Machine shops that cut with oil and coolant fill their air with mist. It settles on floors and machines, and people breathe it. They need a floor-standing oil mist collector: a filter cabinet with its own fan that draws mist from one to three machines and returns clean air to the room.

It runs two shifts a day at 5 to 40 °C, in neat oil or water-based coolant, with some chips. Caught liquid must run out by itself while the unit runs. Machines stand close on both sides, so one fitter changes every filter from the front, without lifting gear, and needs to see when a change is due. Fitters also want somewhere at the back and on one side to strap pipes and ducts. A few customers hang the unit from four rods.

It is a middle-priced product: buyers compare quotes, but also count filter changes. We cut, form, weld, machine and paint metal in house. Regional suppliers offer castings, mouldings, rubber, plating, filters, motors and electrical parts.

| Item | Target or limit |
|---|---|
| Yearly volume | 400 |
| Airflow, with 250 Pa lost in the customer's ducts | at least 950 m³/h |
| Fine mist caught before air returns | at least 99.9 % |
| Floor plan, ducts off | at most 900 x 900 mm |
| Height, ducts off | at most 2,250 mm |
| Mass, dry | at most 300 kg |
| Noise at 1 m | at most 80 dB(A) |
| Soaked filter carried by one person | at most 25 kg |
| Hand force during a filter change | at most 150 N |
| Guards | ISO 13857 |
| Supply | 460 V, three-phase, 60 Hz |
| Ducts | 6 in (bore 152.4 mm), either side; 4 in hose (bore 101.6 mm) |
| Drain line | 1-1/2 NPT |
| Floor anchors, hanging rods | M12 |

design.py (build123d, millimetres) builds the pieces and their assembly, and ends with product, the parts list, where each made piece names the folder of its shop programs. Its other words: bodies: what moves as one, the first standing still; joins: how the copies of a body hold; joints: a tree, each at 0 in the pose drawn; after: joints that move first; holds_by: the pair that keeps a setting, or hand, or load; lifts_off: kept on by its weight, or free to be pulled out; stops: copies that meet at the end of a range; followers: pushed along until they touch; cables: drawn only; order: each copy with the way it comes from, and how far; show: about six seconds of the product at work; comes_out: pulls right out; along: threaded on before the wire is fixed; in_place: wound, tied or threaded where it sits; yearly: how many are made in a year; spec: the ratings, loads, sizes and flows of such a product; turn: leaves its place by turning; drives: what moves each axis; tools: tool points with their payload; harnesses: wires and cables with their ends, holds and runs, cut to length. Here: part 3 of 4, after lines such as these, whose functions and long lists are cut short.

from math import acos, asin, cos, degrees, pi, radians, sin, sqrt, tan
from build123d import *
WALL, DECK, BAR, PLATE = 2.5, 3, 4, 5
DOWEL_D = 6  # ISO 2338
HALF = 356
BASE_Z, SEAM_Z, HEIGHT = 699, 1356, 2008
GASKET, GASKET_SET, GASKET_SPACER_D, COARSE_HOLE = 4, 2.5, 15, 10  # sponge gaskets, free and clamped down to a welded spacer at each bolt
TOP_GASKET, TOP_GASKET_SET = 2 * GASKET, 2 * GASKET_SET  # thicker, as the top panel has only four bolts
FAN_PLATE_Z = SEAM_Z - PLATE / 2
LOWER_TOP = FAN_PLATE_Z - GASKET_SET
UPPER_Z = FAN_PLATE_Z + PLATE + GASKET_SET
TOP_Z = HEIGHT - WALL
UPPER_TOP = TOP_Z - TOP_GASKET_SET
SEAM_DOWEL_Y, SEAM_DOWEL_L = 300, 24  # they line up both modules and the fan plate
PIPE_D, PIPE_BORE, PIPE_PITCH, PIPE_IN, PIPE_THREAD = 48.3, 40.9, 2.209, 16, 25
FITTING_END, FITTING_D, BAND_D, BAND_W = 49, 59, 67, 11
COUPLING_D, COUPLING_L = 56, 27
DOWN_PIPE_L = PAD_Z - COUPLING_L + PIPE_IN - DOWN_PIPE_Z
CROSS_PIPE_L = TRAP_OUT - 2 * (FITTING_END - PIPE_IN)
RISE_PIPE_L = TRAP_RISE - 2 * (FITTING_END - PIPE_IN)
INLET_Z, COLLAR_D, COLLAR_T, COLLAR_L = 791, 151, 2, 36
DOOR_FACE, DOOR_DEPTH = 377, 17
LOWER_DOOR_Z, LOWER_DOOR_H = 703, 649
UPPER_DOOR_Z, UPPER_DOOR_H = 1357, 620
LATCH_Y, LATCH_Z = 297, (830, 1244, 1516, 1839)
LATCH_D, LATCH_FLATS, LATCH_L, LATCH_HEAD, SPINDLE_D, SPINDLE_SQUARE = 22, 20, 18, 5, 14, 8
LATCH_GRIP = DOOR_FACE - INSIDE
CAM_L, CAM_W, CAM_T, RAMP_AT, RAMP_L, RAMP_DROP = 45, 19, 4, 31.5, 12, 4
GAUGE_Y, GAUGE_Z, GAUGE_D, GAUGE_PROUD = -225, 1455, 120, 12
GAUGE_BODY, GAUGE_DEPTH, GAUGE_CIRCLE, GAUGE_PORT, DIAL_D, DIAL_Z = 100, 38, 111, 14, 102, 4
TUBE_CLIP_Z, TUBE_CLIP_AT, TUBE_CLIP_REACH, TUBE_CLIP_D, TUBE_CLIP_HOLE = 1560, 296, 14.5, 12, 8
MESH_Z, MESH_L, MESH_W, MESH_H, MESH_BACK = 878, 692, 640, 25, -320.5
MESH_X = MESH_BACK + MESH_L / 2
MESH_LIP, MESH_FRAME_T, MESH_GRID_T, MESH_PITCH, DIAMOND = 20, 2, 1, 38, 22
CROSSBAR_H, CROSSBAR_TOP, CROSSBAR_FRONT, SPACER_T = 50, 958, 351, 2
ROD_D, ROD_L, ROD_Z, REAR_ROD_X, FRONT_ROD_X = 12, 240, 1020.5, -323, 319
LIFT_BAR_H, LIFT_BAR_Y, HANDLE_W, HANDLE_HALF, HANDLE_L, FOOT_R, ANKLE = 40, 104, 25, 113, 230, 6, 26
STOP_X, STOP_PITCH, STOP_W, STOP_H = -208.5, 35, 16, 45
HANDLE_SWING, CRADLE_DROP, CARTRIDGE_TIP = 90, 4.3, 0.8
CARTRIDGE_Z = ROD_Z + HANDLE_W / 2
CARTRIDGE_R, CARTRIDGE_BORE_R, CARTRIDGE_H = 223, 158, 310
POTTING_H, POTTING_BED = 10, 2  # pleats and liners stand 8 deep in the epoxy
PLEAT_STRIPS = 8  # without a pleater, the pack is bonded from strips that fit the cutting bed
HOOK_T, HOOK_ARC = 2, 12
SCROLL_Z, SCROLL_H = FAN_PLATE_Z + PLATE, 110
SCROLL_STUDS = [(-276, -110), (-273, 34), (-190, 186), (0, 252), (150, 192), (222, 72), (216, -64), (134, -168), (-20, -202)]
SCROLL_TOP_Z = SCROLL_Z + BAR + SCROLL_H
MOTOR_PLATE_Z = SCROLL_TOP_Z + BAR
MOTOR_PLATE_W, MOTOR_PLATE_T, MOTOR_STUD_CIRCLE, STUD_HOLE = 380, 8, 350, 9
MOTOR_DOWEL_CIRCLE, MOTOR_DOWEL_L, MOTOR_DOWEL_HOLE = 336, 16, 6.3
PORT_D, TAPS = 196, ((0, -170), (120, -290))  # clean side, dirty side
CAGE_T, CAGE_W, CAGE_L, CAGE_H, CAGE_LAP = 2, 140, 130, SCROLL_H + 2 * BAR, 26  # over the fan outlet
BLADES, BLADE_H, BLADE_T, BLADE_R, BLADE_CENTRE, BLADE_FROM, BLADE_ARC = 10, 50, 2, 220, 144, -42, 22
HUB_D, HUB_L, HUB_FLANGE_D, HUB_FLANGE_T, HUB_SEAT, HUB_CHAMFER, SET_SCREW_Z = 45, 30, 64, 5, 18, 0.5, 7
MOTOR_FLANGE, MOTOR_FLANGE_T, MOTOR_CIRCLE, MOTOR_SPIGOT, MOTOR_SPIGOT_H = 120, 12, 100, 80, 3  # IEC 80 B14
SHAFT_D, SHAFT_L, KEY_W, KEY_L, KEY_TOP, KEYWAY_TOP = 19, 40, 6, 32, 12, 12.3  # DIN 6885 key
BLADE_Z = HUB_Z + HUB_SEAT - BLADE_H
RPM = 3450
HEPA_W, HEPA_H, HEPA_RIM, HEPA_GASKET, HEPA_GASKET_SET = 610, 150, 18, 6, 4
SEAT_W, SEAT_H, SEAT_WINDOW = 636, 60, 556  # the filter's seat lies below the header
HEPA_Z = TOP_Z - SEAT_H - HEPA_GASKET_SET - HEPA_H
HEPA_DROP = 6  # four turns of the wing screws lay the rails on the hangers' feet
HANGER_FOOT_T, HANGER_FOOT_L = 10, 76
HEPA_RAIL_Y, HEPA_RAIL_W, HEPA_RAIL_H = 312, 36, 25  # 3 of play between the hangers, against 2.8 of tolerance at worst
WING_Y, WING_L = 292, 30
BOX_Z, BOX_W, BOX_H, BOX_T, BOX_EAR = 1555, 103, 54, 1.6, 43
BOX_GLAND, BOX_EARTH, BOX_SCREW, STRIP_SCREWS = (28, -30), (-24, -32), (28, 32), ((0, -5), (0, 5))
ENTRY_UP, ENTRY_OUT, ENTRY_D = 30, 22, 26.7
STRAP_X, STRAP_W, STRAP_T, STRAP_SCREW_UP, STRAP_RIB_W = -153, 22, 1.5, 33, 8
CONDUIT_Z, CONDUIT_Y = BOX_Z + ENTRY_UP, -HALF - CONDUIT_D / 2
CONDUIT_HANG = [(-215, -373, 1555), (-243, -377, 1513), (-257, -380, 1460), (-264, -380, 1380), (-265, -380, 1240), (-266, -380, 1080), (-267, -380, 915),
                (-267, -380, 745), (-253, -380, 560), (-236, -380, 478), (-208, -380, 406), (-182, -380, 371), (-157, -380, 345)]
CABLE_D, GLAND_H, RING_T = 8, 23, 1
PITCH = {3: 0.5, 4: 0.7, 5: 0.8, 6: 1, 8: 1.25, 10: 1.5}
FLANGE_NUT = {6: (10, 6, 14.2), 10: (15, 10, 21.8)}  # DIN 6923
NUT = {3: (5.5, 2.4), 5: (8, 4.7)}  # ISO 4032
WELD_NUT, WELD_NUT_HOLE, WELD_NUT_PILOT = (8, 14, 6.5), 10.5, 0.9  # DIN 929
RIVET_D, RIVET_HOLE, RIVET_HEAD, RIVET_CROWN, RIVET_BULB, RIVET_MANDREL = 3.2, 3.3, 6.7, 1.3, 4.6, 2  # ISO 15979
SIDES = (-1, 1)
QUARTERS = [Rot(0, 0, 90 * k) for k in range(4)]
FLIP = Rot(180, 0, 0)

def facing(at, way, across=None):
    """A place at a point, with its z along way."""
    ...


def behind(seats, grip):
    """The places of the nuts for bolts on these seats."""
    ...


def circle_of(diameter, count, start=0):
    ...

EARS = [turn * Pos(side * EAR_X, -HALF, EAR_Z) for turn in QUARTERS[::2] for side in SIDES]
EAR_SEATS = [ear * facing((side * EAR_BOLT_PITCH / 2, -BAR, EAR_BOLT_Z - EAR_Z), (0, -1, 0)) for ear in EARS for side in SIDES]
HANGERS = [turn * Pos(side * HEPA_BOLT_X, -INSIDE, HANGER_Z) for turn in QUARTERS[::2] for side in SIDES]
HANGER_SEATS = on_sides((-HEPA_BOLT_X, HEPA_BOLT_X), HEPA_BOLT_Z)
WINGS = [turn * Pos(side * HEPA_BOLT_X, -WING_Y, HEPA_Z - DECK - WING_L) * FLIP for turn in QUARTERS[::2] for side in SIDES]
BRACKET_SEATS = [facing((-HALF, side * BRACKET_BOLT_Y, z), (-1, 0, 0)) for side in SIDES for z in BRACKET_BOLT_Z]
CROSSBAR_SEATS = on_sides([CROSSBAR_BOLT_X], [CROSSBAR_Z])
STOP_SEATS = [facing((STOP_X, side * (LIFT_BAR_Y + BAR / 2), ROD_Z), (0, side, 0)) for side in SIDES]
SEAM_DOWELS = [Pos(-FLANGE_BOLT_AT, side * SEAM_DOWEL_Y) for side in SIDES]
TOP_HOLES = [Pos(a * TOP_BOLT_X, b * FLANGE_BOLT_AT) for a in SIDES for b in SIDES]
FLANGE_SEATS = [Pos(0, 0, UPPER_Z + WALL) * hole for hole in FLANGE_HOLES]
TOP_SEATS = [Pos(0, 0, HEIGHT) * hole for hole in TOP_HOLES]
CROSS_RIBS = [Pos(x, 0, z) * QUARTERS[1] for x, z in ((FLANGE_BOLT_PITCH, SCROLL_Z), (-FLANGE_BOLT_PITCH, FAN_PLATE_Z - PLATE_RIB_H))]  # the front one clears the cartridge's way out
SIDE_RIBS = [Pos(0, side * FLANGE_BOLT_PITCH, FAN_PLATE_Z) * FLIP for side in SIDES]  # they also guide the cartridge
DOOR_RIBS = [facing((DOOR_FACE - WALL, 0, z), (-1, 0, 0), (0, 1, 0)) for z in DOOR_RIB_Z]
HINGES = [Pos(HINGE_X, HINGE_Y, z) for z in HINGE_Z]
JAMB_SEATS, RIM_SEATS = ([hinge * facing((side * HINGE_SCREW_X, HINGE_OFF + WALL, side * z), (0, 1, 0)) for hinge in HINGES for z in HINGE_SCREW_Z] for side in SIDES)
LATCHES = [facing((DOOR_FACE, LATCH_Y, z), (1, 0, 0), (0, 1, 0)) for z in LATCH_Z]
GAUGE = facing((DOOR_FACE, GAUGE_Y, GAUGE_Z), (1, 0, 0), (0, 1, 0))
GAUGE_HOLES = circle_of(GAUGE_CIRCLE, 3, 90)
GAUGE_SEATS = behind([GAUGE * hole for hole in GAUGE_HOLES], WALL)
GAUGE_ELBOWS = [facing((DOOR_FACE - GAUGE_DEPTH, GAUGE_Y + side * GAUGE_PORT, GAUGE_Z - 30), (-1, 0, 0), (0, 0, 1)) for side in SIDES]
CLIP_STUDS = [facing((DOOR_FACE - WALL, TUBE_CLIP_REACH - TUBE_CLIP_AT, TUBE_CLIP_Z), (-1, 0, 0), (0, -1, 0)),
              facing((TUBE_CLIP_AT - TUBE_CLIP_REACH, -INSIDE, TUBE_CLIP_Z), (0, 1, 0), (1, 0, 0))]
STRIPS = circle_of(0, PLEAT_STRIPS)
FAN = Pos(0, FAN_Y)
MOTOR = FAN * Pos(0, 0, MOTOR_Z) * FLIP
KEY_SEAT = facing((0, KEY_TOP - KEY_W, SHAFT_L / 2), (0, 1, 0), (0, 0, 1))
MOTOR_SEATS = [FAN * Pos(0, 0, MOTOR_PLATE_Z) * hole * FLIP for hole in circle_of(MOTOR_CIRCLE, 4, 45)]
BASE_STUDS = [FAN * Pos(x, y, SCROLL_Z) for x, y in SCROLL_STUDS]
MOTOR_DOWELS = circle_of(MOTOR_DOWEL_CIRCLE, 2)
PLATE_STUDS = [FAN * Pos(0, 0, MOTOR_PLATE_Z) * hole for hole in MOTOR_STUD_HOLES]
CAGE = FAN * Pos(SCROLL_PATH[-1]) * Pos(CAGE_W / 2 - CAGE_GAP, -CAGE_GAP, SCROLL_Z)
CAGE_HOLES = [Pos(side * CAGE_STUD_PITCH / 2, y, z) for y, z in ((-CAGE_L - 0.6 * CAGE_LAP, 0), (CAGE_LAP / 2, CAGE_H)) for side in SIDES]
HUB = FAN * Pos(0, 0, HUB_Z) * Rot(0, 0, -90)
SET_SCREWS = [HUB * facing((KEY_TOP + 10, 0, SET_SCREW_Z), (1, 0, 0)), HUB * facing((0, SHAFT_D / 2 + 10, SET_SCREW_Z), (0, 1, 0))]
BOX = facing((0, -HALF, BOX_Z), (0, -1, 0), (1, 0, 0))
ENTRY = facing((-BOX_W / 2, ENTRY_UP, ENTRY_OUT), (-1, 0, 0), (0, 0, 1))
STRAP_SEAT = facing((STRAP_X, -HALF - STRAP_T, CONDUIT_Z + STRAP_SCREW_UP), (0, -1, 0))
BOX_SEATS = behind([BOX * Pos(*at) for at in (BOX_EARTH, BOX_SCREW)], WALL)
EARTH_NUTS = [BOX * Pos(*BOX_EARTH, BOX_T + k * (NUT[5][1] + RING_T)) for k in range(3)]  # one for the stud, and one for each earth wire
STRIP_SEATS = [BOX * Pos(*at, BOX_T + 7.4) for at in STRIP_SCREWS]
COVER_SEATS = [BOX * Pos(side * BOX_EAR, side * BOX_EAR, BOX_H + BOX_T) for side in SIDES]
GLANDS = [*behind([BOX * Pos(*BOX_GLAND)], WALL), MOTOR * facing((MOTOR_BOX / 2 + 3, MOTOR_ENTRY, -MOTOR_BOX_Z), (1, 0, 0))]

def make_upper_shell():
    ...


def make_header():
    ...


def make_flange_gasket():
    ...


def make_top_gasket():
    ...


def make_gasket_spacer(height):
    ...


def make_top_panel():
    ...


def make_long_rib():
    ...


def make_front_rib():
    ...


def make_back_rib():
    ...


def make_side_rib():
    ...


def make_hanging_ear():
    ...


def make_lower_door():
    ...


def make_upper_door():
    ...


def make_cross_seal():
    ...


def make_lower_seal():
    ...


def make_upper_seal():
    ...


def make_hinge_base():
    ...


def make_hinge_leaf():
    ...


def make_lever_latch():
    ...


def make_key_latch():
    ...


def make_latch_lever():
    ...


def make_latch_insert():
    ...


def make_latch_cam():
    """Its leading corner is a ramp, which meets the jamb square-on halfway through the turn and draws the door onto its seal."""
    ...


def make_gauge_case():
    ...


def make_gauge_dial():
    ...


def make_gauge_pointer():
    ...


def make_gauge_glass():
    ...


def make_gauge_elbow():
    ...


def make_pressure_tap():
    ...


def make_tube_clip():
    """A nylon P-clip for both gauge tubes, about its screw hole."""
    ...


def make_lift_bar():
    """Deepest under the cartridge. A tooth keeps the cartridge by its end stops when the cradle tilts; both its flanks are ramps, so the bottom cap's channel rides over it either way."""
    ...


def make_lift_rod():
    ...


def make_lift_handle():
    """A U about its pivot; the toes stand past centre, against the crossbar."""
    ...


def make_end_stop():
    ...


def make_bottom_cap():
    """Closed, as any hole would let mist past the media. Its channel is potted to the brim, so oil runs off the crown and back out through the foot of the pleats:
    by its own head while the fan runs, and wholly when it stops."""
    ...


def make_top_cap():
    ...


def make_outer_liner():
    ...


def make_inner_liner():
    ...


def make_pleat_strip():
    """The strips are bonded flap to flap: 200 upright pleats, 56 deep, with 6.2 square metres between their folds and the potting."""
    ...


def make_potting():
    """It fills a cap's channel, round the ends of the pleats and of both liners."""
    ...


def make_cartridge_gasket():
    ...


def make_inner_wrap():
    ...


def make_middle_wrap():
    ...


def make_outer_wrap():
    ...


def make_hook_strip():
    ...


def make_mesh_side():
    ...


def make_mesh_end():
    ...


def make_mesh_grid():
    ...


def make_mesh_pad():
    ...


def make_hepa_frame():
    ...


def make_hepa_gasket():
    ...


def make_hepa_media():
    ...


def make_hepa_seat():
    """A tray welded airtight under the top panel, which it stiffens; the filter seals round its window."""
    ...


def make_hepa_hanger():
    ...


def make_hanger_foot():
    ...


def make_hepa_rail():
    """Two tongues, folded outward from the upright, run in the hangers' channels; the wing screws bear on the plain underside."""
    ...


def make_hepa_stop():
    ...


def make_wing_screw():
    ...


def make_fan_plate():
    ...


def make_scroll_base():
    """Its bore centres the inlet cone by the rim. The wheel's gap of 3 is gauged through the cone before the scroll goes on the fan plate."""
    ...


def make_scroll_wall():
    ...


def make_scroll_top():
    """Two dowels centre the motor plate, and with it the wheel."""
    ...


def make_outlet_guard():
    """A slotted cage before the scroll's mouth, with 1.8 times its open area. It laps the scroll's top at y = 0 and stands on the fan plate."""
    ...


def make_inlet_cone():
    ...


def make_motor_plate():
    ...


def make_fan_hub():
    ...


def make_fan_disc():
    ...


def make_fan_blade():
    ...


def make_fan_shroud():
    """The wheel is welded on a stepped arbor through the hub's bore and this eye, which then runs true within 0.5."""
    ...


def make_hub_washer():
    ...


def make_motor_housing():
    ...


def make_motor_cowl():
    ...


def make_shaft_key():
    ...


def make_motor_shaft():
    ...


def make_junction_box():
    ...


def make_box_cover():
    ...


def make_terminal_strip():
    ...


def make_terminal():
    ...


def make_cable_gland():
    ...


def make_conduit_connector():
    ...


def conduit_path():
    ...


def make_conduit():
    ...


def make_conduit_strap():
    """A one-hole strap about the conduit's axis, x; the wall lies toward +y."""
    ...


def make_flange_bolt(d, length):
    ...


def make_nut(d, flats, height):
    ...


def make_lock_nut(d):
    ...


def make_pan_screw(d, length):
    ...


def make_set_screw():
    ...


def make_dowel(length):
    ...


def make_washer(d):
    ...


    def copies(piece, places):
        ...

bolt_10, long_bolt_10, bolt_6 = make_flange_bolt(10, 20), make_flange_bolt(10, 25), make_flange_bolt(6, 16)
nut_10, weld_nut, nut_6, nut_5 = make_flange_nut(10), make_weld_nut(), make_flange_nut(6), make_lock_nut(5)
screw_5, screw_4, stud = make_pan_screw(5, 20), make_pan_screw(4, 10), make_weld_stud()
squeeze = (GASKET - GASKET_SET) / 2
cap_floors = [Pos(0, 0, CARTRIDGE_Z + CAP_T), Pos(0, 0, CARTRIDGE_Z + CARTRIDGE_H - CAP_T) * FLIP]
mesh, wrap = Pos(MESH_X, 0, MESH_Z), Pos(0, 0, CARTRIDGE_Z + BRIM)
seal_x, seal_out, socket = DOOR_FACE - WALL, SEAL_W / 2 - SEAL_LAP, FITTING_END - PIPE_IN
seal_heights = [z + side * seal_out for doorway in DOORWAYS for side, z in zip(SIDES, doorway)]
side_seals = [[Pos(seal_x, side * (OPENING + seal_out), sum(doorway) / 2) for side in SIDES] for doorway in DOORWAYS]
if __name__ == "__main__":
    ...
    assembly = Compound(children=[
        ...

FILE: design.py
        *copies(nut_10, behind(BRACKET_SEATS, WALL + BAR) + behind(CROSSBAR_SEATS, WALL + SPACER_T + BAR)),  # Lift nut
        *copies(make_lift_bar(), [Pos(0, side * LIFT_BAR_Y, ROD_Z) for side in SIDES]),  # Lift bar
        *copies(make_lift_rod(), [Pos(x, 0, ROD_Z) for x in (REAR_ROD_X, FRONT_ROD_X)]),  # Lift rod
        Pos(FRONT_ROD_X, 0, ROD_Z) * make_lift_handle(),  # Lift handle-1
        *copies(make_washer(12), [facing((FRONT_ROD_X, side * (LIFT_BAR_Y + BAR / 2), ROD_Z), (0, side, 0)) for side in SIDES]),  # Pivot washer
        *copies(make_end_stop(), [Pos(STOP_X, side * (LIFT_BAR_Y - BAR), ROD_Z) for side in SIDES]),  # End stop
        *copies(bolt_6, STOP_SEATS),  # Stop bolt
        *copies(nut_6, behind(STOP_SEATS, 2 * BAR)),  # Stop nut

        Pos(0, 0, CARTRIDGE_Z) * make_bottom_cap(),  # Bottom cap-1
        Pos(0, 0, CARTRIDGE_Z + CARTRIDGE_H) * FLIP * make_top_cap(),  # Top cap-1
        cap_floors[1] * Pos(0, 0, POTTING_BED) * make_inner_liner(),  # Inner liner-1
        cap_floors[1] * Pos(0, 0, POTTING_BED) * make_outer_liner(),  # Outer liner-1
        *copies(make_pleat_strip(), [cap_floors[0] * Pos(0, 0, POTTING_BED) * place for place in STRIPS]),  # Pleat strip
        *copies(make_potting(), cap_floors),  # Potting
        Pos(0, 0, CARTRIDGE_Z + CARTRIDGE_H - squeeze) * make_cartridge_gasket(),  # Cartridge gasket-1
        wrap * make_inner_wrap(),  # Inner wrap-1
        wrap * make_middle_wrap(),  # Middle wrap-1
        wrap * make_outer_wrap(),  # Outer wrap-1
        wrap * Rot(0, 0, -HOOK_ARC / 2) * make_hook_strip(),  # Hook strip-1
        *copies(make_mesh_side(), [mesh * turn * Pos(-MESH_W / 2, 0) for turn in QUARTERS[1::2]]),  # Mesh side
        *copies(make_mesh_end(), [mesh * turn * Pos(-MESH_L / 2, 0) for turn in QUARTERS[::2]]),  # Mesh end
        *copies(make_mesh_grid(), [mesh * Pos(0, 0, z) for z in (MESH_FRAME_T, MESH_H - MESH_FRAME_T - MESH_GRID_T)]),  # Mesh grid
        mesh * Pos(0, 0, MESH_H / 2) * make_mesh_pad(),  # Mesh pad-1

        *copies(make_flange_gasket(), [Pos(0, 0, z - squeeze) for z in (LOWER_TOP, SCROLL_Z)]),  # Flange gasket
        Pos(0, 0, FAN_PLATE_Z) * make_fan_plate(),  # Fan plate-1
        CROSS_RIBS[0] * make_front_rib(),  # Front rib-1
        CROSS_RIBS[1] * make_back_rib(),  # Back rib-1
        *copies(make_side_rib(), SIDE_RIBS),  # Side rib
        *copies(make_dowel(SEAM_DOWEL_L), [Pos(0, 0, SEAM_Z - SEAM_DOWEL_L / 2) * hole for hole in SEAM_DOWELS]),  # Seam dowel
        *copies(make_flange_bolt(8, 25), FLANGE_SEATS),  # Module bolt
        *copies(weld_nut, behind(FLANGE_SEATS, UPPER_Z - LOWER_TOP + 2 * WALL)),  # Module nut
        *copies(make_pressure_tap(), [Pos(*tap, SCROLL_Z) for tap in TAPS]),  # Pressure tap
        FAN * Pos(0, 0, SCROLL_Z) * make_scroll_base(),  # Scroll base-1
        FAN * Pos(0, 0, SCROLL_Z + BAR) * make_scroll_wall(),  # Scroll wall-1
        FAN * Pos(0, 0, SCROLL_Z) * make_inlet_cone(),  # Inlet cone-1
        FAN * Pos(0, 0, SCROLL_TOP_Z) * make_scroll_top(),  # Scroll top-1
        *copies(stud, BASE_STUDS),  # Scroll stud
        *copies(nut_6, [place * Pos(0, 0, BAR) for place in BASE_STUDS]),  # Scroll nut
        *copies(stud, PLATE_STUDS),  # Plate stud
        *copies(nut_6, [place * Pos(0, 0, MOTOR_PLATE_T) for place in PLATE_STUDS]),  # Plate nut
        *copies(make_dowel(MOTOR_DOWEL_L), [FAN * Pos(0, 0, SCROLL_TOP_Z) * hole for hole in MOTOR_DOWELS]),  # Motor dowel
        CAGE * make_outlet_guard(),  # Outlet guard-1
        *copies(stud, [CAGE * hole for hole in CAGE_HOLES]),  # Guard stud
        *copies(nut_6, [CAGE * hole * Pos(0, 0, CAGE_T) for hole in CAGE_HOLES]),  # Guard nut
        FAN * Pos(0, 0, MOTOR_PLATE_Z) * make_motor_plate(),  # Motor plate-1
        MOTOR * make_motor_housing(),  # Motor housing-1
        MOTOR * make_motor_cowl(),  # Motor cowl-1
        MOTOR * make_motor_shaft(),  # Motor shaft-1
        MOTOR * KEY_SEAT * make_shaft_key(),  # Shaft key-1
        *copies(make_flange_bolt(6, 20), MOTOR_SEATS),  # Motor bolt
        HUB * make_fan_hub(),  # Fan hub-1
        HUB * Pos(0, 0, HUB_SEAT) * make_fan_disc(),  # Fan disc-1
        *copies(make_fan_blade(), [FAN * Pos(0, 0, BLADE_Z) * place * Rot(0, 0, 180 + BLADE_FROM) for place in circle_of(2 * BLADE_CENTRE, BLADES)]),  # Fan blade
        FAN * Pos(0, 0, BLADE_Z) * make_fan_shroud(),  # Fan shroud-1
        *copies(make_set_screw(), SET_SCREWS),  # Set screw
        HUB * FLIP * make_hub_washer(),  # Hub washer-1
        HUB * Pos(0, 0, -DECK) * FLIP * bolt_6,  # Hub bolt-1

        Pos(0, 0, UPPER_Z) * make_upper_shell(),  # Upper shell-1
        Pos(HALF, 0, UPPER_TOP) * make_header(),  # Header-1
        Pos(0, 0, UPPER_TOP - (TOP_GASKET - TOP_GASKET_SET) / 2) * make_top_gasket(),  # Top gasket-1
        Pos(0, 0, TOP_Z) * make_top_panel(),  # Top panel-1
        Pos(-SEAT_W / 2, 0, TOP_Z - SEAT_H) * Rot(0, 90, 0) * make_hepa_seat(),  # HEPA seat-1
        *copies(make_gasket_spacer(TOP_GASKET_SET), [Pos(0, 0, UPPER_TOP) * hole for hole in TOP_HOLES]),  # Top spacer
        *copies(make_flange_bolt(8, 20), TOP_SEATS),  # Top bolt
        *copies(weld_nut, behind(TOP_SEATS, TOP_GASKET_SET + 2 * WALL)),  # Top nut
        *copies(make_hanging_ear(), EARS),  # Hanging ear
        *copies(bolt_10, EAR_SEATS),  # Ear bolt
        *copies(nut_10, behind(EAR_SEATS, BAR + WALL)),  # Ear nut
        *copies(make_hepa_hanger(), HANGERS),  # HEPA hanger
        *copies(make_hanger_foot(), HANGERS),  # Hanger foot
        *copies(bolt_10, HANGER_SEATS),  # Hanger bolt
        *copies(nut_10, behind(HANGER_SEATS, WALL + BAR)),  # Hanger nut
        *copies(make_wing_screw(), WINGS),  # Wing screw
        *copies(make_hepa_rail(), [turn * Pos(0, -HEPA_RAIL_Y, HEPA_Z - DECK) for turn in QUARTERS[::2]]),  # HEPA rail
        Pos(-HEPA_W / 2, 0, HEPA_Z - DECK) * make_hepa_stop(),  # HEPA stop-1
        Pos(0, 0, HEPA_Z) * make_hepa_frame(),  # HEPA frame-1
        Pos(0, 0, HEPA_Z) * make_hepa_media(),  # HEPA media-1
        Pos(0, 0, HEPA_Z + HEPA_H) * make_hepa_gasket(),  # HEPA gasket-1

        Pos(DOOR_FACE, 0, LOWER_DOOR_Z) * make_lower_door(),  # Lower door-1
        Pos(DOOR_FACE, 0, UPPER_DOOR_Z) * make_upper_door(),  # Upper door-1
        *copies(make_long_rib(), DOOR_RIBS),  # Long rib
        *copies(make_cross_seal(), [Pos(seal_x, 0, z) * Rot(90, 0, 0) for z in seal_heights]),  # Cross seal

        *copies(make_lower_seal(), side_seals[0]),  # Lower seal
        *copies(make_upper_seal(), side_seals[1]),  # Upper seal
        *copies(make_hinge_base(), HINGES),  # Hinge base
        *copies(make_hinge_leaf(), HINGES),  # Hinge leaf
        *copies(screw_4, JAMB_SEATS),  # Base screw
        *copies(screw_4, RIM_SEATS),  # Leaf screw
        *copies(make_lever_latch(), LATCHES[:2]),  # Lever latch
        *copies(make_latch_lever(), LATCHES[:2]),  # Latch lever
        *copies(make_key_latch(), LATCHES[2:]),  # Key latch
        *copies(make_latch_insert(), LATCHES[2:]),  # Latch insert
        *copies(make_nut(LATCH_D, 27, 5), behind(LATCHES, WALL)),  # Latch nut
        *copies(make_latch_cam(), [latch * Pos(0, 0, -LATCH_GRIP) for latch in LATCHES]),  # Latch cam
        *copies(make_flange_bolt(6, 10), behind(LATCHES, LATCH_GRIP + CAM_T)),  # Cam bolt
        GAUGE * make_gauge_case(),  # Gauge case-1
        GAUGE * Pos(0, 0, DIAL_Z) * make_gauge_dial(),  # Gauge dial-1
        GAUGE * Pos(0, 0, DIAL_Z) * make_gauge_pointer(),  # Gauge pointer-1
        GAUGE * Pos(0, 0, GAUGE_PROUD - 1) * make_gauge_glass(),  # Gauge glass-1
        *copies(make_pan_screw(3, 8), GAUGE_SEATS),  # Gauge screw
        *copies(make_gauge_elbow(), GAUGE_ELBOWS),  # Gauge elbow
        *copies(stud, CLIP_STUDS),  # Clip stud
        *copies(make_tube_clip(), CLIP_STUDS),  # Tube clip
        *copies(nut_6, [place * Pos(0, 0, 3) for place in CLIP_STUDS]),  # Clip nut

        BOX * make_junction_box(),  # Junction box-1
        BOX * Pos(0, 0, BOX_H) * make_box_cover(),  # Box cover-1
        *copies(screw_4, COVER_SEATS),  # Cover screw
        BOX_SEATS[0] * make_pan_screw(5, 25),  # Earth stud-1
        *copies(make_nut(5, *NUT[5]), EARTH_NUTS[:2]),  # Earth nut
        EARTH_NUTS[2] * nut_5,  # Earth lock nut-1
        *copies(make_pan_screw(5, 12), [*BOX_SEATS[1:], STRAP_SEAT]),  # Box screw
        *copies(nut_5, behind(BOX_SEATS[1:], WALL + BOX_T) + behind([STRAP_SEAT], WALL + STRAP_T)),  # Box nut
        BOX * Pos(0, 0, BOX_T) * make_terminal_strip(),  # Terminal strip-1
        *copies(make_terminal(), [BOX * facing((-7.5, y, BOX_T + 3.9), (1, 0, 0)) for y in (-10, 0, 10)]),  # Terminal
        *copies(make_pan_screw(3, 20), STRIP_SEATS),  # Strip screw
        *copies(make_lock_nut(3), behind(STRIP_SEATS, 7.4 + BOX_T + WALL)),  # Strip nut
        *copies(make_cable_gland(), GLANDS),  # Cable gland
        BOX * Pos(*BOX_GLAND, BOX_T) * make_nut(16, 22, 5),  # Gland nut-1
        BOX * ENTRY * make_conduit_connector(),  # Conduit connector-1
        BOX * ENTRY * Pos(0, 0, -BOX_T) * FLIP * make_nut(ENTRY_D, 32, 4),  # Conduit nut-1
        make_conduit(),  # Conduit-1
        Pos(STRAP_X, CONDUIT_Y, CONDUIT_Z) * make_conduit_strap(),  # Conduit strap-1
    ])


# The product
STEEL, SHEET, GALVANISED = "mild steel S235", "steel DC01", "galvanised steel DX51D"
CHANNEL_ALLOY, GRID_ALLOY = "aluminium 6063-T6", "aluminium 5052-H32"
BLUE, BLACK, BROWN, ZINC = "#0a3580 paint", "black paint", "#4d453c paint", "zinc steel"
DULL_ZINC, PIPE_GREY = "#7c7b74 galvanised steel", "#5a5a50 galvanised steel"
ABOVE, BELOW, FRONT, BACK, NEAR, FAR = [0, 0, 1], [0, 0, -1], [1, 0, 0], [-1, 0, 0], [0, -1, 0], [0, 1, 0]
OUT = [800, 0, 0]  # through a door opening
BOLT_GRAMS = {(10, 25): 30, (10, 20): 28, (8, 25): 19, (8, 20): 17, (6, 20): 9, (6, 16): 8, (6, 10): 7}
NUT_GRAMS = {10: 13, 6: 4}
LOCKING = ", with thread-locking patch"
DOOR_SWING, LATCH_TURN = 184, 90
WING_TURN, WING_OUT = (round(360 * travel / PITCH[10]) for travel in (HEPA_DROP, HEPA_DROP + HANGER_FOOT_T))
MOTOR_NAME = "IEC induction motor 80 B14, 1.1 kW, 3450 rpm, 460 V 60 Hz"
GAUGE_NAME = "differential pressure gauge, 0 to 2.5 kPa, 4 in dial, flush mount"
HEPA_NAME = "HEPA filter H13, 610 x 610 x 150, with gasket"
LEVER_NAME, KEY_NAME = "quarter-turn latch with lever, grip 23.5", "quarter-turn latch with hexagon insert 8, grip 23.5"
STRIP_NAME = "terminal strip, 3 poles, 4 mm2, 600 V, 32 A"
WHIP_NAME = "liquid-tight flexible conduit whip 3/4 in, with straight connector"
PHASES = (("L1", "brown"), ("L2", "black"), ("L3", "grey"))
AMPS = 2.1
BAR_LOAD = 420  # newtons: half of the gasket's push and of a soaked cartridge


def each(piece, last, first=1):
    return [f"{piece}-{k}" for k in range(first, last + 1)]


def point(place, *at):
    return [round(value, 3) for value in (place * Pos(*at)).position]


def heading(place, *way):
    return [round(value, 4) for value in (place * Pos(*way)).position - place.position]


def made(names, material, finish):
    return {name: {"folder": name.lower().replace(" ", "_"), "material": material, "finish": finish} for name in names}


def bought(name, material, finish, grams, *threads):
    return {"bought": name, "material": material, "finish": finish, "grams": grams, "threads": list(threads)}


def thread(male, d, pitch, start, end, place=Pos()):
    return {"male": male, "d": d, "pitch": pitch, "from": point(place, 0, 0, start), "to": point(place, 0, 0, end)}


def flange_bolt(d, length, more=""):
    return bought(f"hex flange bolt M{d} x {length}, class 8.8, zinc plated, DIN 6921{more}", "steel, class 8.8", ZINC, BOLT_GRAMS[d, length],
                  thread(True, d, PITCH[d], -2 * PITCH[d], -length))


def flange_nut(d):
    return bought(f"serrated flange nut M{d}, class 8, zinc plated, DIN 6923", "steel, class 8", ZINC, NUT_GRAMS[d], thread(False, d, PITCH[d], 0, FLANGE_NUT[d][1]))


def bolt_and_nut(name, d, length):
    return {f"{name} bolt": flange_bolt(d, length), f"{name} nut": flange_nut(d)}


def blind_rivet(length, grams):
    return {**bought(f"blind rivet {RIVET_D} x {length}, ISO 15979, steel, zinc plated", STEEL, ZINC, grams), "set": True}


def nipple(length):
    return bought(f"pipe nipple 1-1/2 NPT x {length:.0f}, schedule 40, galvanised", STEEL, PIPE_GREY, round(4.05 * length),
                  thread(True, PIPE_D, PIPE_PITCH, 0, PIPE_THREAD), thread(True, PIPE_D, PIPE_PITCH, length, length - PIPE_THREAD))


def fitting(name, grams, ways):
    return bought(f"malleable iron {name} 1-1/2 NPT, class 150, galvanised", "cast iron", PIPE_GREY, grams,
                  *[thread(False, PIPE_D, PIPE_PITCH, FITTING_END, FITTING_END - PIPE_IN - 2, facing((0, 0, 0), way)) for way in ways])


def joined(kind, copies, *others):
    return [[other, copy, kind] for copy in copies for other in others]


def paired(kind, copies, others):
    return [[copy, other, kind] for copy, other in zip(copies, others)]


def put(copies, way, travel, *onward):
    """A step; onward are the further moves that lead out of the cabinet."""
    copies = [copies] if isinstance(copies, str) else copies
    return {"put": copies, "path": [[travel * part for part in way], *onward]} if onward else {"put": copies, "from": way, "travel": travel}


def group(name, first, *steps):
    return {"group": name, "steps": [{"put": [first] if isinstance(first, str) else first}, *steps]}


def seated(piece, seats, travel=30, *onward):
    """The steps that bring these copies along their own axes, one step for each direction."""
    ways = {}
    for k, seat in enumerate(seats, 1):
        ways.setdefault(tuple(heading(seat, 0, 0, 1)), []).append(f"{piece}-{k}")
    return [put(copies, list(way), travel, *onward) for way, copies in ways.items()]


def through_wall(name, seats, rise=40, kind="bolt"):
    """Bolts from outside, and their nuts through the door opening."""
    return seated(f"{name} {kind}", seats) + seated(f"{name} nut", behind(seats, 0), 60, [0, 0, rise], OUT)


def door_steps(k, seal, latch, spindle):
    """Ribs, hinge leaves, seals and latches of the lower (0) or upper (1) door."""
    first, last = 2 * k + 1, 2 * k + 2
    return [put(DOOR_BARS[k], BACK, 40), put(each("Hinge leaf", last, first), NEAR, 20), put(each("Leaf screw", 2 * last, 2 * first - 1), FAR, 20, [-40, 0, 0]),
            put(each("Cross seal", last, first), BACK, 40), put(each(seal, 2), BACK, 40),
            put(each(latch, 2) + each(spindle, 2), FRONT, 40), put(each("Latch nut", last, first), BACK, 40)]


def cam_steps(k, *onward):
    return [put(f"{piece}-{k}", BACK, 40, *onward) for piece in ("Latch cam", "Cam bolt")]


def door_body(k, seal, latch):
    first, last = 2 * k + 1, 2 * k + 2
    return [*DOOR_BARS[k], *each(seal, 2), *each(latch, 2), *each("Leaf screw", 2 * last, 2 * first - 1),
            *[copy for piece in ("Cross seal", "Hinge leaf", "Latch nut") for copy in each(piece, last, first)]]


def strip_end(side):
    return {"on": "Terminal strip-1", "by": "ferrule", "at": point(BOX, side * 9.5, 0, BOX_T + 3.9), "out": [side, 0, 0], "row": ABOVE, "pitch": 10}


def earth_end(layer, way):
    return {"on": "Earth stud-1", "by": "ring M5", "at": point(EARTH_NUTS[layer], 0, 0, NUT[5][1]), "out": way, "row": NEAR}


CONDUIT_WAY = [point(Pos(at)) for at in conduit_path().positions([1 - k / 40 for k in range(41)])]
CONDUIT_TIP = facing(CONDUIT_HANG[-1], Vector(CONDUIT_HANG[-1]) - Vector(CONDUIT_HANG[-2]))
SPINDLES = each("Latch lever", 2) + each("Latch insert", 2)
PLEAT_PACK = each("Pleat strip", PLEAT_STRIPS)
BASE_STUD_SET = each("Scroll stud", len(SCROLL_STUDS)) + each("Guard stud", 2)
DOOR_BARS = (each("Long rib", 2), each("Long rib", 4, 3))
INLET_SPACERS = (each("Gasket spacer", 6), each("Gasket spacer", 12, 7))
PLATE_SPACERS = (each("Gasket spacer", 24, 13), each("Gasket spacer", 36, 25))
DOORS = ("lower door", "upper door")
LOWER_OPEN = {"latch 1": LATCH_TURN, "latch 2": LATCH_TURN, "lower door": 120}
UPPER_OPEN = {"latch 3": LATCH_TURN, "latch 4": LATCH_TURN, "upper door": 120}
WINGS_DOWN = {f"wing screw {k}": WING_TURN for k in (2, 3, 4, 1)}
BY_TOP, BY_INLET = ([0, -50, 0], [0, 0, 600]), ([-310, 0, INLET_Z - LATCH_Z[0]], [0, 200, 0])  # ways to the cams of a shut door

product = {
    "name": "Cabinet oil mist collector",
    "yearly": 400,
    "pieces": {
        **made(["Lower shell", "Upper shell", "Sill", "Front angle", "Header", "Hopper", "Drain pad", "Mesh rail", "Mesh stop", "Stub", "Leg", "Foot", "Long rib", "Top panel", "HEPA seat",
                "Hanging ear", "Lower door", "Upper door", "Fan plate", "Front rib", "Back rib", "Side rib", "Scroll base", "Scroll wall", "Scroll top", "Motor plate"], STEEL, BLUE),
        **made(["Inlet cone"], SHEET, BLUE),
        **made(["Shelf", "Side channel"], STEEL, BLACK),
        **made(["Inlet flange", "Inlet collar"], STEEL, BROWN),
        **made(["Lift bracket", "Lift crossbar", "Lift rail", "Toe pin", "Lift bar", "Lift rod", "Lift handle", "End stop", "HEPA hanger", "Hanger foot", "HEPA rail", "HEPA stop",
                "Fan hub", "Fan disc", "Fan blade", "Hub washer", "Outlet guard"], STEEL, ZINC),
        **made(["Fan shroud"], SHEET, ZINC),
        **made(["Drain screen", "Bottom cap", "Top cap", "Inner liner", "Outer liner"], GALVANISED, "galvanised steel"),
        **made(["Flange gasket", "Top gasket", "Inlet gasket", "Cross seal", "Lower seal", "Upper seal", "Cartridge gasket"], "foam", "black rubber"),  # closed-cell NBR sponge
        **made(["Inner wrap", "Middle wrap", "Outer wrap"], "felt", "white felt"),
        **made(["Pleat strip"], "fabric", "#e6dcb4 fabric"),  # glass and polyester media with an oil-shedding coat
        **made(["Potting"], "cast epoxy", "#c9a85c plastic"),
        **made(["Mesh side", "Mesh end"], CHANNEL_ALLOY, "aluminium"),
        **made(["Mesh grid"], GRID_ALLOY, "aluminium"),

        "Motor housing": bought(MOTOR_NAME, "aluminium", "grey paint", 8360,
                                *[thread(False, 6, 1, 0, -MOTOR_FLANGE_T - 2, hole) for hole in circle_of(MOTOR_CIRCLE, 4, 45)], thread(False, 16, 1.5, 0, -14, MOTOR.inverse() * GLANDS[1])),
        "Motor cowl": bought(MOTOR_NAME, "mild steel", BLACK, 285),
        "Motor shaft": bought(MOTOR_NAME, "steel C45", "steel", 840, thread(False, 6, 1, SHAFT_L, SHAFT_L - 16)),
        "Shaft key": bought(f"parallel key DIN6885 A {KEY_W} x {KEY_W} x {KEY_L}, steel C45", "steel C45", "bright steel", 8.7),
        "HEPA frame": bought(HEPA_NAME, "aluminium", "aluminium", 5200),
        "HEPA media": bought(HEPA_NAME, "glass fibre paper", "white", 3700),
        "HEPA gasket": bought(HEPA_NAME, "foam", "black rubber", 50),
        "Mesh pad": bought("knitted aluminium mesh pad, 19 thick, cut to size", "aluminium", "grey aluminium", 900),
        "Hook strip": bought("hook tape, 50 wide", "fabric", "white fabric", 6),
        "Gauge case": bought(GAUGE_NAME, "aluminium", "light grey paint", 440, *[thread(False, 3, 0.5, 0, 8, hole) for hole in GAUGE_HOLES],
                             *[thread(False, 9.73, 0.907, 0, -9, GAUGE.inverse() * elbow) for elbow in GAUGE_ELBOWS]),
        "Gauge dial": bought(GAUGE_NAME, "aluminium", "white paint", 22),
        "Gauge pointer": bought(GAUGE_NAME, "aluminium", "red paint", 1),
        "Gauge glass": bought(GAUGE_NAME, "acrylic", "clear", 19),
        "Gauge elbow": bought("push-in elbow G1/8, 6 mm tube, swivelling, 10 bar", "brass", "nickel", 13, thread(True, 9.73, 0.907, 0, -6)),
        "Pressure tap": bought("push-in pneumatic fitting M5, 6 mm tube, straight, 10 bar", "brass", "nickel", 11, thread(True, 5, 0.8, 0, -4)),
        "Tube clip": bought("nylon P-clip 12 mm, 14 wide, hole 8, black", "PA6", "black plastic", 2),
        "Hinge base": bought("offset lift-off hinge 64, pin half", "zinc", BLACK, 55,
                             *[thread(False, 4, 0.7, -WALL, -WALL - 10, HINGES[0].inverse() * seat) for seat in JAMB_SEATS[:2]]),
        "Hinge leaf": bought("offset lift-off hinge 64, socket half", "zinc", BLACK, 50,
                             *[thread(False, 4, 0.7, -WALL, -WALL - 10, HINGES[0].inverse() * seat) for seat in RIM_SEATS[:2]]),
        "Lever latch": bought(LEVER_NAME, "zinc", BLACK, 80, thread(True, LATCH_D, 1.5, -1, -LATCH_L)),
        "Latch lever": bought(LEVER_NAME, "zinc", BLACK, 135, thread(False, 6, 1, -LATCH_GRIP - CAM_T + 0.2, 10 - LATCH_GRIP)),
        "Key latch": bought(KEY_NAME, "zinc", BLACK, 55, thread(True, LATCH_D, 1.5, -1, -LATCH_L)),
        "Latch insert": bought(KEY_NAME, "zinc", ZINC, 42, thread(False, 6, 1, -LATCH_GRIP - CAM_T + 0.2, 10 - LATCH_GRIP)),
        "Latch nut": bought("latch nut M22 x 1.5", STEEL, ZINC, 10, thread(False, LATCH_D, 1.5, 0, 5)),
        "Latch cam": bought(f"latch cam {CAM_L} x {CAM_T} with lead-in ramp, square {SPINDLE_SQUARE}", STEEL, ZINC, 33),

        "Drain coupling": bought("steel half coupling 1-1/2 NPT, for welding", STEEL, BLUE, 135, thread(False, PIPE_D, PIPE_PITCH, 0, COUPLING_L)),
        "Down pipe": nipple(DOWN_PIPE_L),  # this and the next are no stock nipples, but cut and threaded to order
        "Cross pipe": nipple(CROSS_PIPE_L),
        "Rise pipe": nipple(RISE_PIPE_L),
        "Trap tee": fitting("tee", 800, [(0, 0, 1), (0, 0, -1), (0, -1, 0)]),
        "Trap elbow": fitting("elbow", 590, [(0, 0, 1), (0, 1, 0)]),
        "Trap plug": bought("square-head pipe plug 1-1/2 NPT, galvanised", "cast iron", PIPE_GREY, 290, thread(True, PIPE_D, PIPE_PITCH, 0, -PIPE_IN - 5)),
        "Duct branch": bought("duct Y-branch 6 x 4 x 4 in, galvanised", GALVANISED, DULL_ZINC, 1680),
        "Duct elbow": bought("duct elbow 6 in, 90 degrees, galvanised", GALVANISED, DULL_ZINC, 1470),
        "Duct riser": bought("spiral duct 6 in, galvanised", GALVANISED, DULL_ZINC, 1430),
        "Hose": bought("wire-helix duct hose 4 in, 3 m", "TPE", "#262626 rubber", 2300),

        "Junction box": bought("square steel junction box 4 x 2-1/8 in", GALVANISED, "galvanised steel", 390,
                               *[thread(False, 4, 0.7, -BOX_T, -3 * BOX_T, BOX.inverse() * seat) for seat in COVER_SEATS]),
        "Box cover": bought("blank cover for a 4 in square box", GALVANISED, "galvanised steel", 130),
        "Terminal strip": bought(STRIP_NAME, "PA6", "white plastic", 5),
        "Terminal": bought(STRIP_NAME, "brass", "brass", 2),
        "Cable gland": bought("cable gland M16 x 1.5, long thread, cable 4.5 to 10 mm, nylon, IP68", "PA6", "light grey plastic", 7, thread(True, 16, 1.5, 0, -10)),
        "Gland nut": bought("gland locknut M16 x 1.5, nylon", "PA6", "light grey plastic", 1.3, thread(False, 16, 1.5, 0, 5)),
        "Conduit": bought(WHIP_NAME, "PVC", "#5f625e plastic", 620),
        "Conduit connector": bought(WHIP_NAME, STEEL, ZINC, 100, thread(True, ENTRY_D, 1.814, 0, -8)),
        "Conduit nut": bought("conduit locknut 3/4 in", STEEL, ZINC, 10, thread(False, ENTRY_D, 1.814, 0, 4)),
        "Conduit strap": bought("one-hole conduit strap clip 3/4 in", GALVANISED, "galvanised steel", 22),

        **bolt_and_nut("Leg", 10, 25), **bolt_and_nut("Lift", 10, 20), **bolt_and_nut("Ear", 10, 20), **bolt_and_nut("Hanger", 10, 20),
        **bolt_and_nut("Shelf", 6, 16), **bolt_and_nut("Stop", 6, 16), "Module bolt": flange_bolt(8, 25, LOCKING), "Top bolt": flange_bolt(8, 20, LOCKING),
        **{f"{name} nut": bought("hexagon weld nut M8, DIN 929", STEEL, BLUE, 6, thread(False, 8, PITCH[8], 0, WELD_NUT[2])) for name in ("Module", "Top")},
        "Motor bolt": flange_bolt(6, 20, LOCKING), "Hub bolt": flange_bolt(6, 16, LOCKING), "Cam bolt": flange_bolt(6, 10, LOCKING),
        **{f"{name} nut": flange_nut(6) for name in ("Scroll", "Plate", "Guard", "Clip")},
        **{f"{name} stud": bought("weld stud M6 x 16, ISO 13918 PT, steel 4.8, copper plated", STEEL, "copper plated steel", 3, thread(True, 6, 1, 2, 16))
           for name in ("Scroll", "Plate", "Guard", "Clip")},
        "Collar rivet": blind_rivet(8, 0.9), "Riser rivet": blind_rivet(6, 0.8),
        "Wing screw": bought(f"wing screw M10 x {WING_L}, DIN 316, zinc steel", STEEL, ZINC, 56, thread(True, 10, 1.5, -2, -WING_L)),
        **{name: bought(f"plain spacer washer {COARSE_HOLE} x {GASKET_SPACER_D} x {height:g}, steel, unplated", STEEL, BLUE, grams)
           for name, height, grams in (("Gasket spacer", GASKET_SET, 1.9), ("Top spacer", TOP_GASKET_SET, 3.9))},
        **{name: {"bought": size} for name, size in {
            "Inlet screw": "ISO7045 M5x20", "Inlet nut": "ISO7040 M5", "Lift washer": "ISO7089 M10", "Set screw": "ISO4026 M6x10",
            "Base screw": "ISO7045 M4x10", "Leaf screw": "ISO7045 M4x10", "Gauge screw": "ISO7045 M3x8", "Cover screw": "ISO7045 M4x10",
            "Earth stud": "ISO7045 M5x25", "Earth nut": "ISO4032 M5", "Earth lock nut": "ISO7040 M5", "Box screw": "ISO7045 M5x12", "Box nut": "ISO7040 M5",
            "Pivot washer": "ISO7089 M12", "Strip screw": "ISO7045 M3x20", "Strip nut": "ISO10511 M3",
            "Seam dowel": f"ISO2338 {DOWEL_D}x{SEAM_DOWEL_L}", "Motor dowel": f"ISO2338 {DOWEL_D}x{MOTOR_DOWEL_L}"}.items()},
    },
    "bodies": {
        "cabinet": ["Lower shell-1"],
        "fan": ["Motor shaft-1", "Shaft key-1", "Fan hub-1", "Fan disc-1", *each("Fan blade", BLADES), "Fan shroud-1", *each("Set screw", 2), "Hub washer-1", "Hub bolt-1"],
        "lower door": ["Lower door-1", *door_body(0, "Lower seal", "Lever latch")],
        "upper door": ["Upper door-1", *door_body(1, "Upper seal", "Key latch"), "Gauge case-1", "Gauge dial-1", "Gauge pointer-1", "Gauge glass-1",
                       *each("Gauge screw", 3), *each("Gauge elbow", 2), "Clip stud-1", "Tube clip-1", "Clip nut-1"],
        **{f"latch {k}": [spindle, f"Latch cam-{k}", f"Cam bolt-{k}"] for k, spindle in enumerate(SPINDLES, 1)},
        "cradle": [copy for piece in ("Lift bar", "Lift rod", "Pivot washer", "End stop", "Stop bolt", "Stop nut") for copy in each(piece, 2)],
        "handle": ["Lift handle-1"],
        "cartridge": ["Bottom cap-1", "Top cap-1", "Inner liner-1", "Outer liner-1", *PLEAT_PACK, *each("Potting", 2), "Cartridge gasket-1",
                      "Inner wrap-1", "Middle wrap-1", "Outer wrap-1", "Hook strip-1"],
        "mesh panel": [*each("Mesh side", 2), *each("Mesh end", 2), *each("Mesh grid", 2), "Mesh pad-1"],
        **{f"wing screw {k}": [f"Wing screw-{k}"] for k in range(1, 5)},
        "HEPA rails": [*each("HEPA rail", 2), "HEPA stop-1"],
        "HEPA filter": ["HEPA frame-1", "HEPA media-1", "HEPA gasket-1"],
    },
    # Seams are MIG welded, liquid-tight in the lower module; the shells' mitres and corner reliefs are welded shut and ground flush.
    # Ribs are stitch welded, and welded all round at their ends; weld nuts and gasket spacers are resistance welded, studs by capacitor discharge, and the mesh panel's corners by TIG.
    # Pipe threads, duct joints and what passes a wall or door, except the earth stud, are bedded in sealant; hinge, gauge and set screws take thread locker. Neither is drawn
    "joins": [
        *joined("weld", ["Sill-1", "Front angle-1", "Hopper-1", *each("Stub", 4), *each("Mesh rail", 2), "Mesh stop-1"], "Lower shell-1"),
        *joined("weld", ["Hopper-1", *each("Stub", 3, 2)], "Sill-1"),
        *joined("weld", each("Module nut", 3), "Front angle-1"),
        *joined("weld", each("Module nut", 12, 4), "Lower shell-1"),
        *joined("weld", ["Hopper-1", "Drain coupling-1"], "Drain pad-1"),
        *paired("weld", each("Foot", 4), each("Leg", 4)),
        ["Drain screen-1", "Hopper-1", "rests"],
        *paired("weld", each("Inlet collar", 2), each("Inlet flange", 2)),
        *joined("weld", INLET_SPACERS[0], "Inlet flange-1"),
        *joined("weld", INLET_SPACERS[1], "Inlet flange-2"),
        *joined("stake", each("Collar rivet", 3), "Inlet collar-1", "Duct branch-1"),  # these and the next are blind rivets, set by pulling a mandrel
        *joined("stake", each("Collar rivet", 8, 4), "Inlet collar-2", "Duct elbow-1"),
        *joined("stake", each("Riser rivet", 4), "Duct elbow-1", "Duct riser-1"),
        ["Hose-1", "Top panel-1", "rests"],
        *joined("weld", each("Lift rail", 2), "Lift bracket-1", "Lift crossbar-1"),
        *paired("weld", each("Toe pin", 2), each("Lift rail", 2)),
        *joined("weld", each("Lift rod", 2), *each("Lift bar", 2)),
        *joined("glue", ["Inner liner-1", "Outer liner-1", *PLEAT_PACK], *each("Potting", 2)),
        *paired("glue", each("Potting", 2), ["Bottom cap-1", "Top cap-1"]),
        *paired("glue", PLEAT_PACK, PLEAT_PACK[1:] + PLEAT_PACK[:1]),
        ["Cartridge gasket-1", "Top cap-1", "glue"],
        *paired("sew", ["Middle wrap-1", "Outer wrap-1", "Hook strip-1"], ["Inner wrap-1", "Middle wrap-1", "Outer wrap-1"]),
        *joined("weld", each("Mesh side", 2), *each("Mesh end", 2)),
        *joined("weld", ["Scroll wall-1", "Inlet cone-1"], "Scroll base-1"),
        *joined("weld", ["Scroll wall-1", *each("Plate stud", 8), *each("Guard stud", 4, 3)], "Scroll top-1"),
        *joined("press", each("Motor dowel", 2), "Scroll top-1"),
        *joined("weld", [*BASE_STUD_SET, *PLATE_SPACERS[0], *PLATE_SPACERS[1], "Front rib-1", "Back rib-1", *each("Side rib", 2)], "Fan plate-1"),
        *joined("weld", each("Side rib", 2), "Back rib-1"),
        *joined("press", each("Seam dowel", 2), "Fan plate-1"),
        *joined("weld", ["HEPA seat-1", *each("Top spacer", 4)], "Top panel-1"),
        *paired("glue", ["Flange gasket-1", "Top gasket-1"], ["Fan plate-1", "Top panel-1"]),  # each gasket is located by its spacers; these two hang, and are self-adhesive
        ["Fan disc-1", "Fan hub-1", "weld"],
        *joined("weld", each("Fan blade", BLADES), "Fan disc-1", "Fan shroud-1"),
        *joined("weld", ["Front angle-2", "Header-1", "Clip stud-2", *each("Top nut", 4)], "Upper shell-1"),
        *joined("weld", DOOR_BARS[0], "Lower door-1"),
        *joined("weld", [*DOOR_BARS[1], "Clip stud-1"], "Upper door-1"),
        *joined("weld", each("HEPA rail", 2), "HEPA stop-1"),
        *paired("weld", each("Hanger foot", 4), each("HEPA hanger", 4)),
        *joined("glue", each("Cross seal", 2) + each("Lower seal", 2), "Lower door-1"),
        *joined("glue", each("Cross seal", 4, 3) + each("Upper seal", 2), "Upper door-1"),
        ["Conduit strap-1", "Conduit-1", "clamp"],
    ],
    "joints": [
        {"name": "fan", "type": "hinge", "on": "cabinet", "moves": "fan", "at": point(MOTOR), "axis": ABOVE},
        # The lower door lifts off its pins too, but only when it stands open, clear of the upper one
        *[{"name": door, "type": "hinge", "on": "cabinet", "moves": door, "at": point(HINGES[2 * k]), "axis": BELOW, "range": [0, DOOR_SWING],
           "holds_by": "hand", "lifts_off": door == "upper door", "after": {f"latch {2 * k + n}": LATCH_TURN for n in (1, 2)}} for k, door in enumerate(DOORS)],
        *[{"name": f"latch {k + 1}", "type": "hinge", "on": DOORS[k // 2], "moves": f"latch {k + 1}", "at": point(latch), "axis": BACK, "range": [0, LATCH_TURN],
           "holds_by": [SPINDLES[k], (each("Lever latch", 2) + each("Key latch", 2))[k]]} for k, latch in enumerate(LATCHES)],
        {"name": "cradle", "type": "hinge", "on": "cabinet", "moves": "cradle", "at": [REAR_ROD_X, 0, ROD_Z], "axis": FAR, "range": [-0.5, CRADLE_DROP], "lifts_off": True},
        {"name": "handle", "type": "hinge", "on": "cradle", "moves": "handle", "at": [FRONT_ROD_X, 0, ROD_Z], "axis": FAR, "range": [0, HANDLE_SWING], "after": LOWER_OPEN},
        # The cartridge tips back on its rim as it rides up the bars' teeth, and is drawn out over the handle.
        {"name": "cartridge", "type": "turn-slide", "on": "cradle", "moves": "cartridge", "at": [-CARTRIDGE_R, 0, CARTRIDGE_Z], "axis": heading(Rot(0, -CARTRIDGE_TIP, 0), *FRONT), "about": NEAR,
         "range": {"turn": [0, CARTRIDGE_TIP], "slide": [0, 620]}, "comes_out": True, "lifts_off": True, "after": {**LOWER_OPEN, "handle": HANDLE_SWING, "cartridge.turn": CARTRIDGE_TIP}},
        {"name": "mesh panel", "type": "slide", "on": "cabinet", "moves": "mesh panel", "at": [MESH_X, 0, MESH_Z], "axis": FRONT, "range": [0, MESH_L], "comes_out": True,
         "lifts_off": True, "after": LOWER_OPEN},
        *[{"name": f"wing screw {k}", "type": "screw", "on": "cabinet", "moves": f"wing screw {k}", "at": point(wing), "axis": BELOW, "pitch": PITCH[10], "range": [0, WING_OUT],
           "comes_out": True, "after": {**UPPER_OPEN, **{f"wing screw {n}": WING_TURN for n in range(k + 1, 5)}}} for k, wing in enumerate(WINGS, 1)],
        {"name": "HEPA rails", "type": "slide", "on": "cabinet", "moves": "HEPA rails", "at": [0, 0, HEPA_Z], "axis": BELOW, "range": [0, HEPA_DROP]},
        {"name": "HEPA filter", "type": "slide", "on": "HEPA rails", "moves": "HEPA filter", "at": [0, 0, HEPA_Z], "axis": FRONT, "range": [0, 680], "comes_out": True,
         "lifts_off": True, "after": {**UPPER_OPEN, **WINGS_DOWN}},
    ],
    "followers": [{"joint": "cradle", "between": ["Lift handle-1", "Lift rail-1"], "toward": 1},
                  {"joint": "HEPA rails", "between": ["HEPA rail-1", "Wing screw-1"], "toward": 1}],
    "stops": [*[{"joint": "handle", "at": at, "between": ["Lift handle-1", "Lift crossbar-1"]} for at in (0, HANDLE_SWING)],
              {"joint": "HEPA rails", "at": HEPA_DROP, "between": ["HEPA rail-1", "Hanger foot-1"]}],
    "drives": [{"joint": "fan", "by": ["Motor housing-1", "Motor shaft-1"], "rated": 3.04, "peak": 7.6, "speed": 6 * RPM, "brake": False}],
    "tools": [{"on": "Lift bar-1", "at": [0, 0, CARTRIDGE_Z], "payload_kg": 15}],  # the oil that a soaked cartridge and wrap hold
    # Supply: 460 V, three phases, 60 Hz, 2.1 A, through the conduit to the terminal strip. The site's isolator, 6 A time-delay fuses, contactor and overload relay stand apart
    # The fan motor is the only load; it starts direct on line, through the motor cable. Earth has its own stud through box and wall.
    # The gauge needs no current: its two tubes reach the clean and the dirty side of the cartridge.
    "harnesses": [
        {"name": "Supply", "after": "Box nut-2",
         "ends": {"feed": {"by": "open", "at": point(CONDUIT_TIP, 0, 0, 32), "out": heading(CONDUIT_TIP, 0, 0, -1)},
                  "poles": strip_end(-1), "earth": earth_end(0, ABOVE)},
         "holds": {"fork": {"at": point(BOX * ENTRY, 0, 0, -4), "along": FRONT}},
         "runs": [{"via": ["feed", 1457, *CONDUIT_WAY, "fork"], "in": "Conduit-1", "dressed": True},
                  ["fork", 51, "poles"], ["fork", 85, point(BOX, -24, 10, 36), "earth"]],
         "wires": [*[[net, f"feed.{k}", f"poles.{k}", f"AWG14 {colour} 600 V", AMPS] for k, (net, colour) in enumerate(PHASES, 1)],
                   ["PE", "feed.4", "earth.1", "AWG14 green-yellow 600 V"]]},
        {"name": "Motor", "after": "Earth nut-2",
         "ends": {"motor": {"on": "Motor housing-1", "by": "lead", "at": point(GLANDS[1], 0, 0, -14), "out": FRONT},
                  "jacket": {"by": "strip", "at": point(BOX, *BOX_GLAND, 14), "along": NEAR}, "poles": strip_end(1), "earth": earth_end(1, FRONT)},
         "holds": {"wall": {"by": "Cable gland-1", "at": point(GLANDS[0], 0, 0, 15), "along": FAR},
                   "entry": {"by": "Cable gland-2", "at": point(GLANDS[1], 0, 0, 15), "along": FRONT}},
         "runs": [["motor", 29, "entry", 410, [150, -110, 1565], [60, -230, 1535], "wall", 31.5, "jacket"],
                  ["jacket", 80, point(BOX, 38, -10, 34), "poles"], ["jacket", 88, point(BOX, 10, -38, 42), "earth"]],
         "cables": [{"kind": "4x1.5 oil-resistant cable", "d": CABLE_D, "from": "motor", "to": "jacket",
                     "cores": [*[[net, str(k), str(k), colour, AMPS] for k, (net, colour) in enumerate(PHASES, 1)], ["PE", "4", "4", "green-yellow", 0]]}],
         "wires": [*[[net, f"jacket.{k}", f"poles.{k}", f"1.5 mm2 {colour}", AMPS] for k, (net, colour) in enumerate(PHASES, 1)],
                   ["PE", "jacket.4", "earth.1", "1.5 mm2 green-yellow"]]},
        {"name": "Gauge tubes", "after": "Cam bolt-4",
         "ends": {**{port: {"on": f"Gauge elbow-{k}", "by": "fitting", "at": point(GAUGE_ELBOWS[k - 1], 21, 0, 14), "out": ABOVE} for k, port in enumerate(("low", "high"), 1)},
                  **{side: {"on": f"Pressure tap-{k}", "by": "fitting", "at": [*TAPS[k - 1], SCROLL_Z + 19], "out": ABOVE} for k, side in enumerate(("clean", "dirty"), 1)}},
         "holds": {"pair": {"at": [352, -278, 1518], "along": [0.45, -0.55, 0.7]},
                   **{clip: {"by": f"Tube clip-{k}", "at": point(CLIP_STUDS[k - 1], TUBE_CLIP_REACH, 0, TUBE_CLIP_D / 2 + 1.2), "along": ABOVE} for k, clip in enumerate(("door", "wall"), 1)}},
         "runs": [["low", 94, "pair"], ["high", 117, "pair"], ["pair", 51, "door", 360, [345, -285, 1695], [285, -315, 1695], "wall"],
                  ["wall", 440, [150, -290, 1485], "clean"], ["wall", 293, "dirty"]],
         "cables": [{"kind": "PU hose 6x4", "d": 6, "from": port, "to": side} for port, side in (("low", "clean"), ("high", "dirty"))]},
    ],
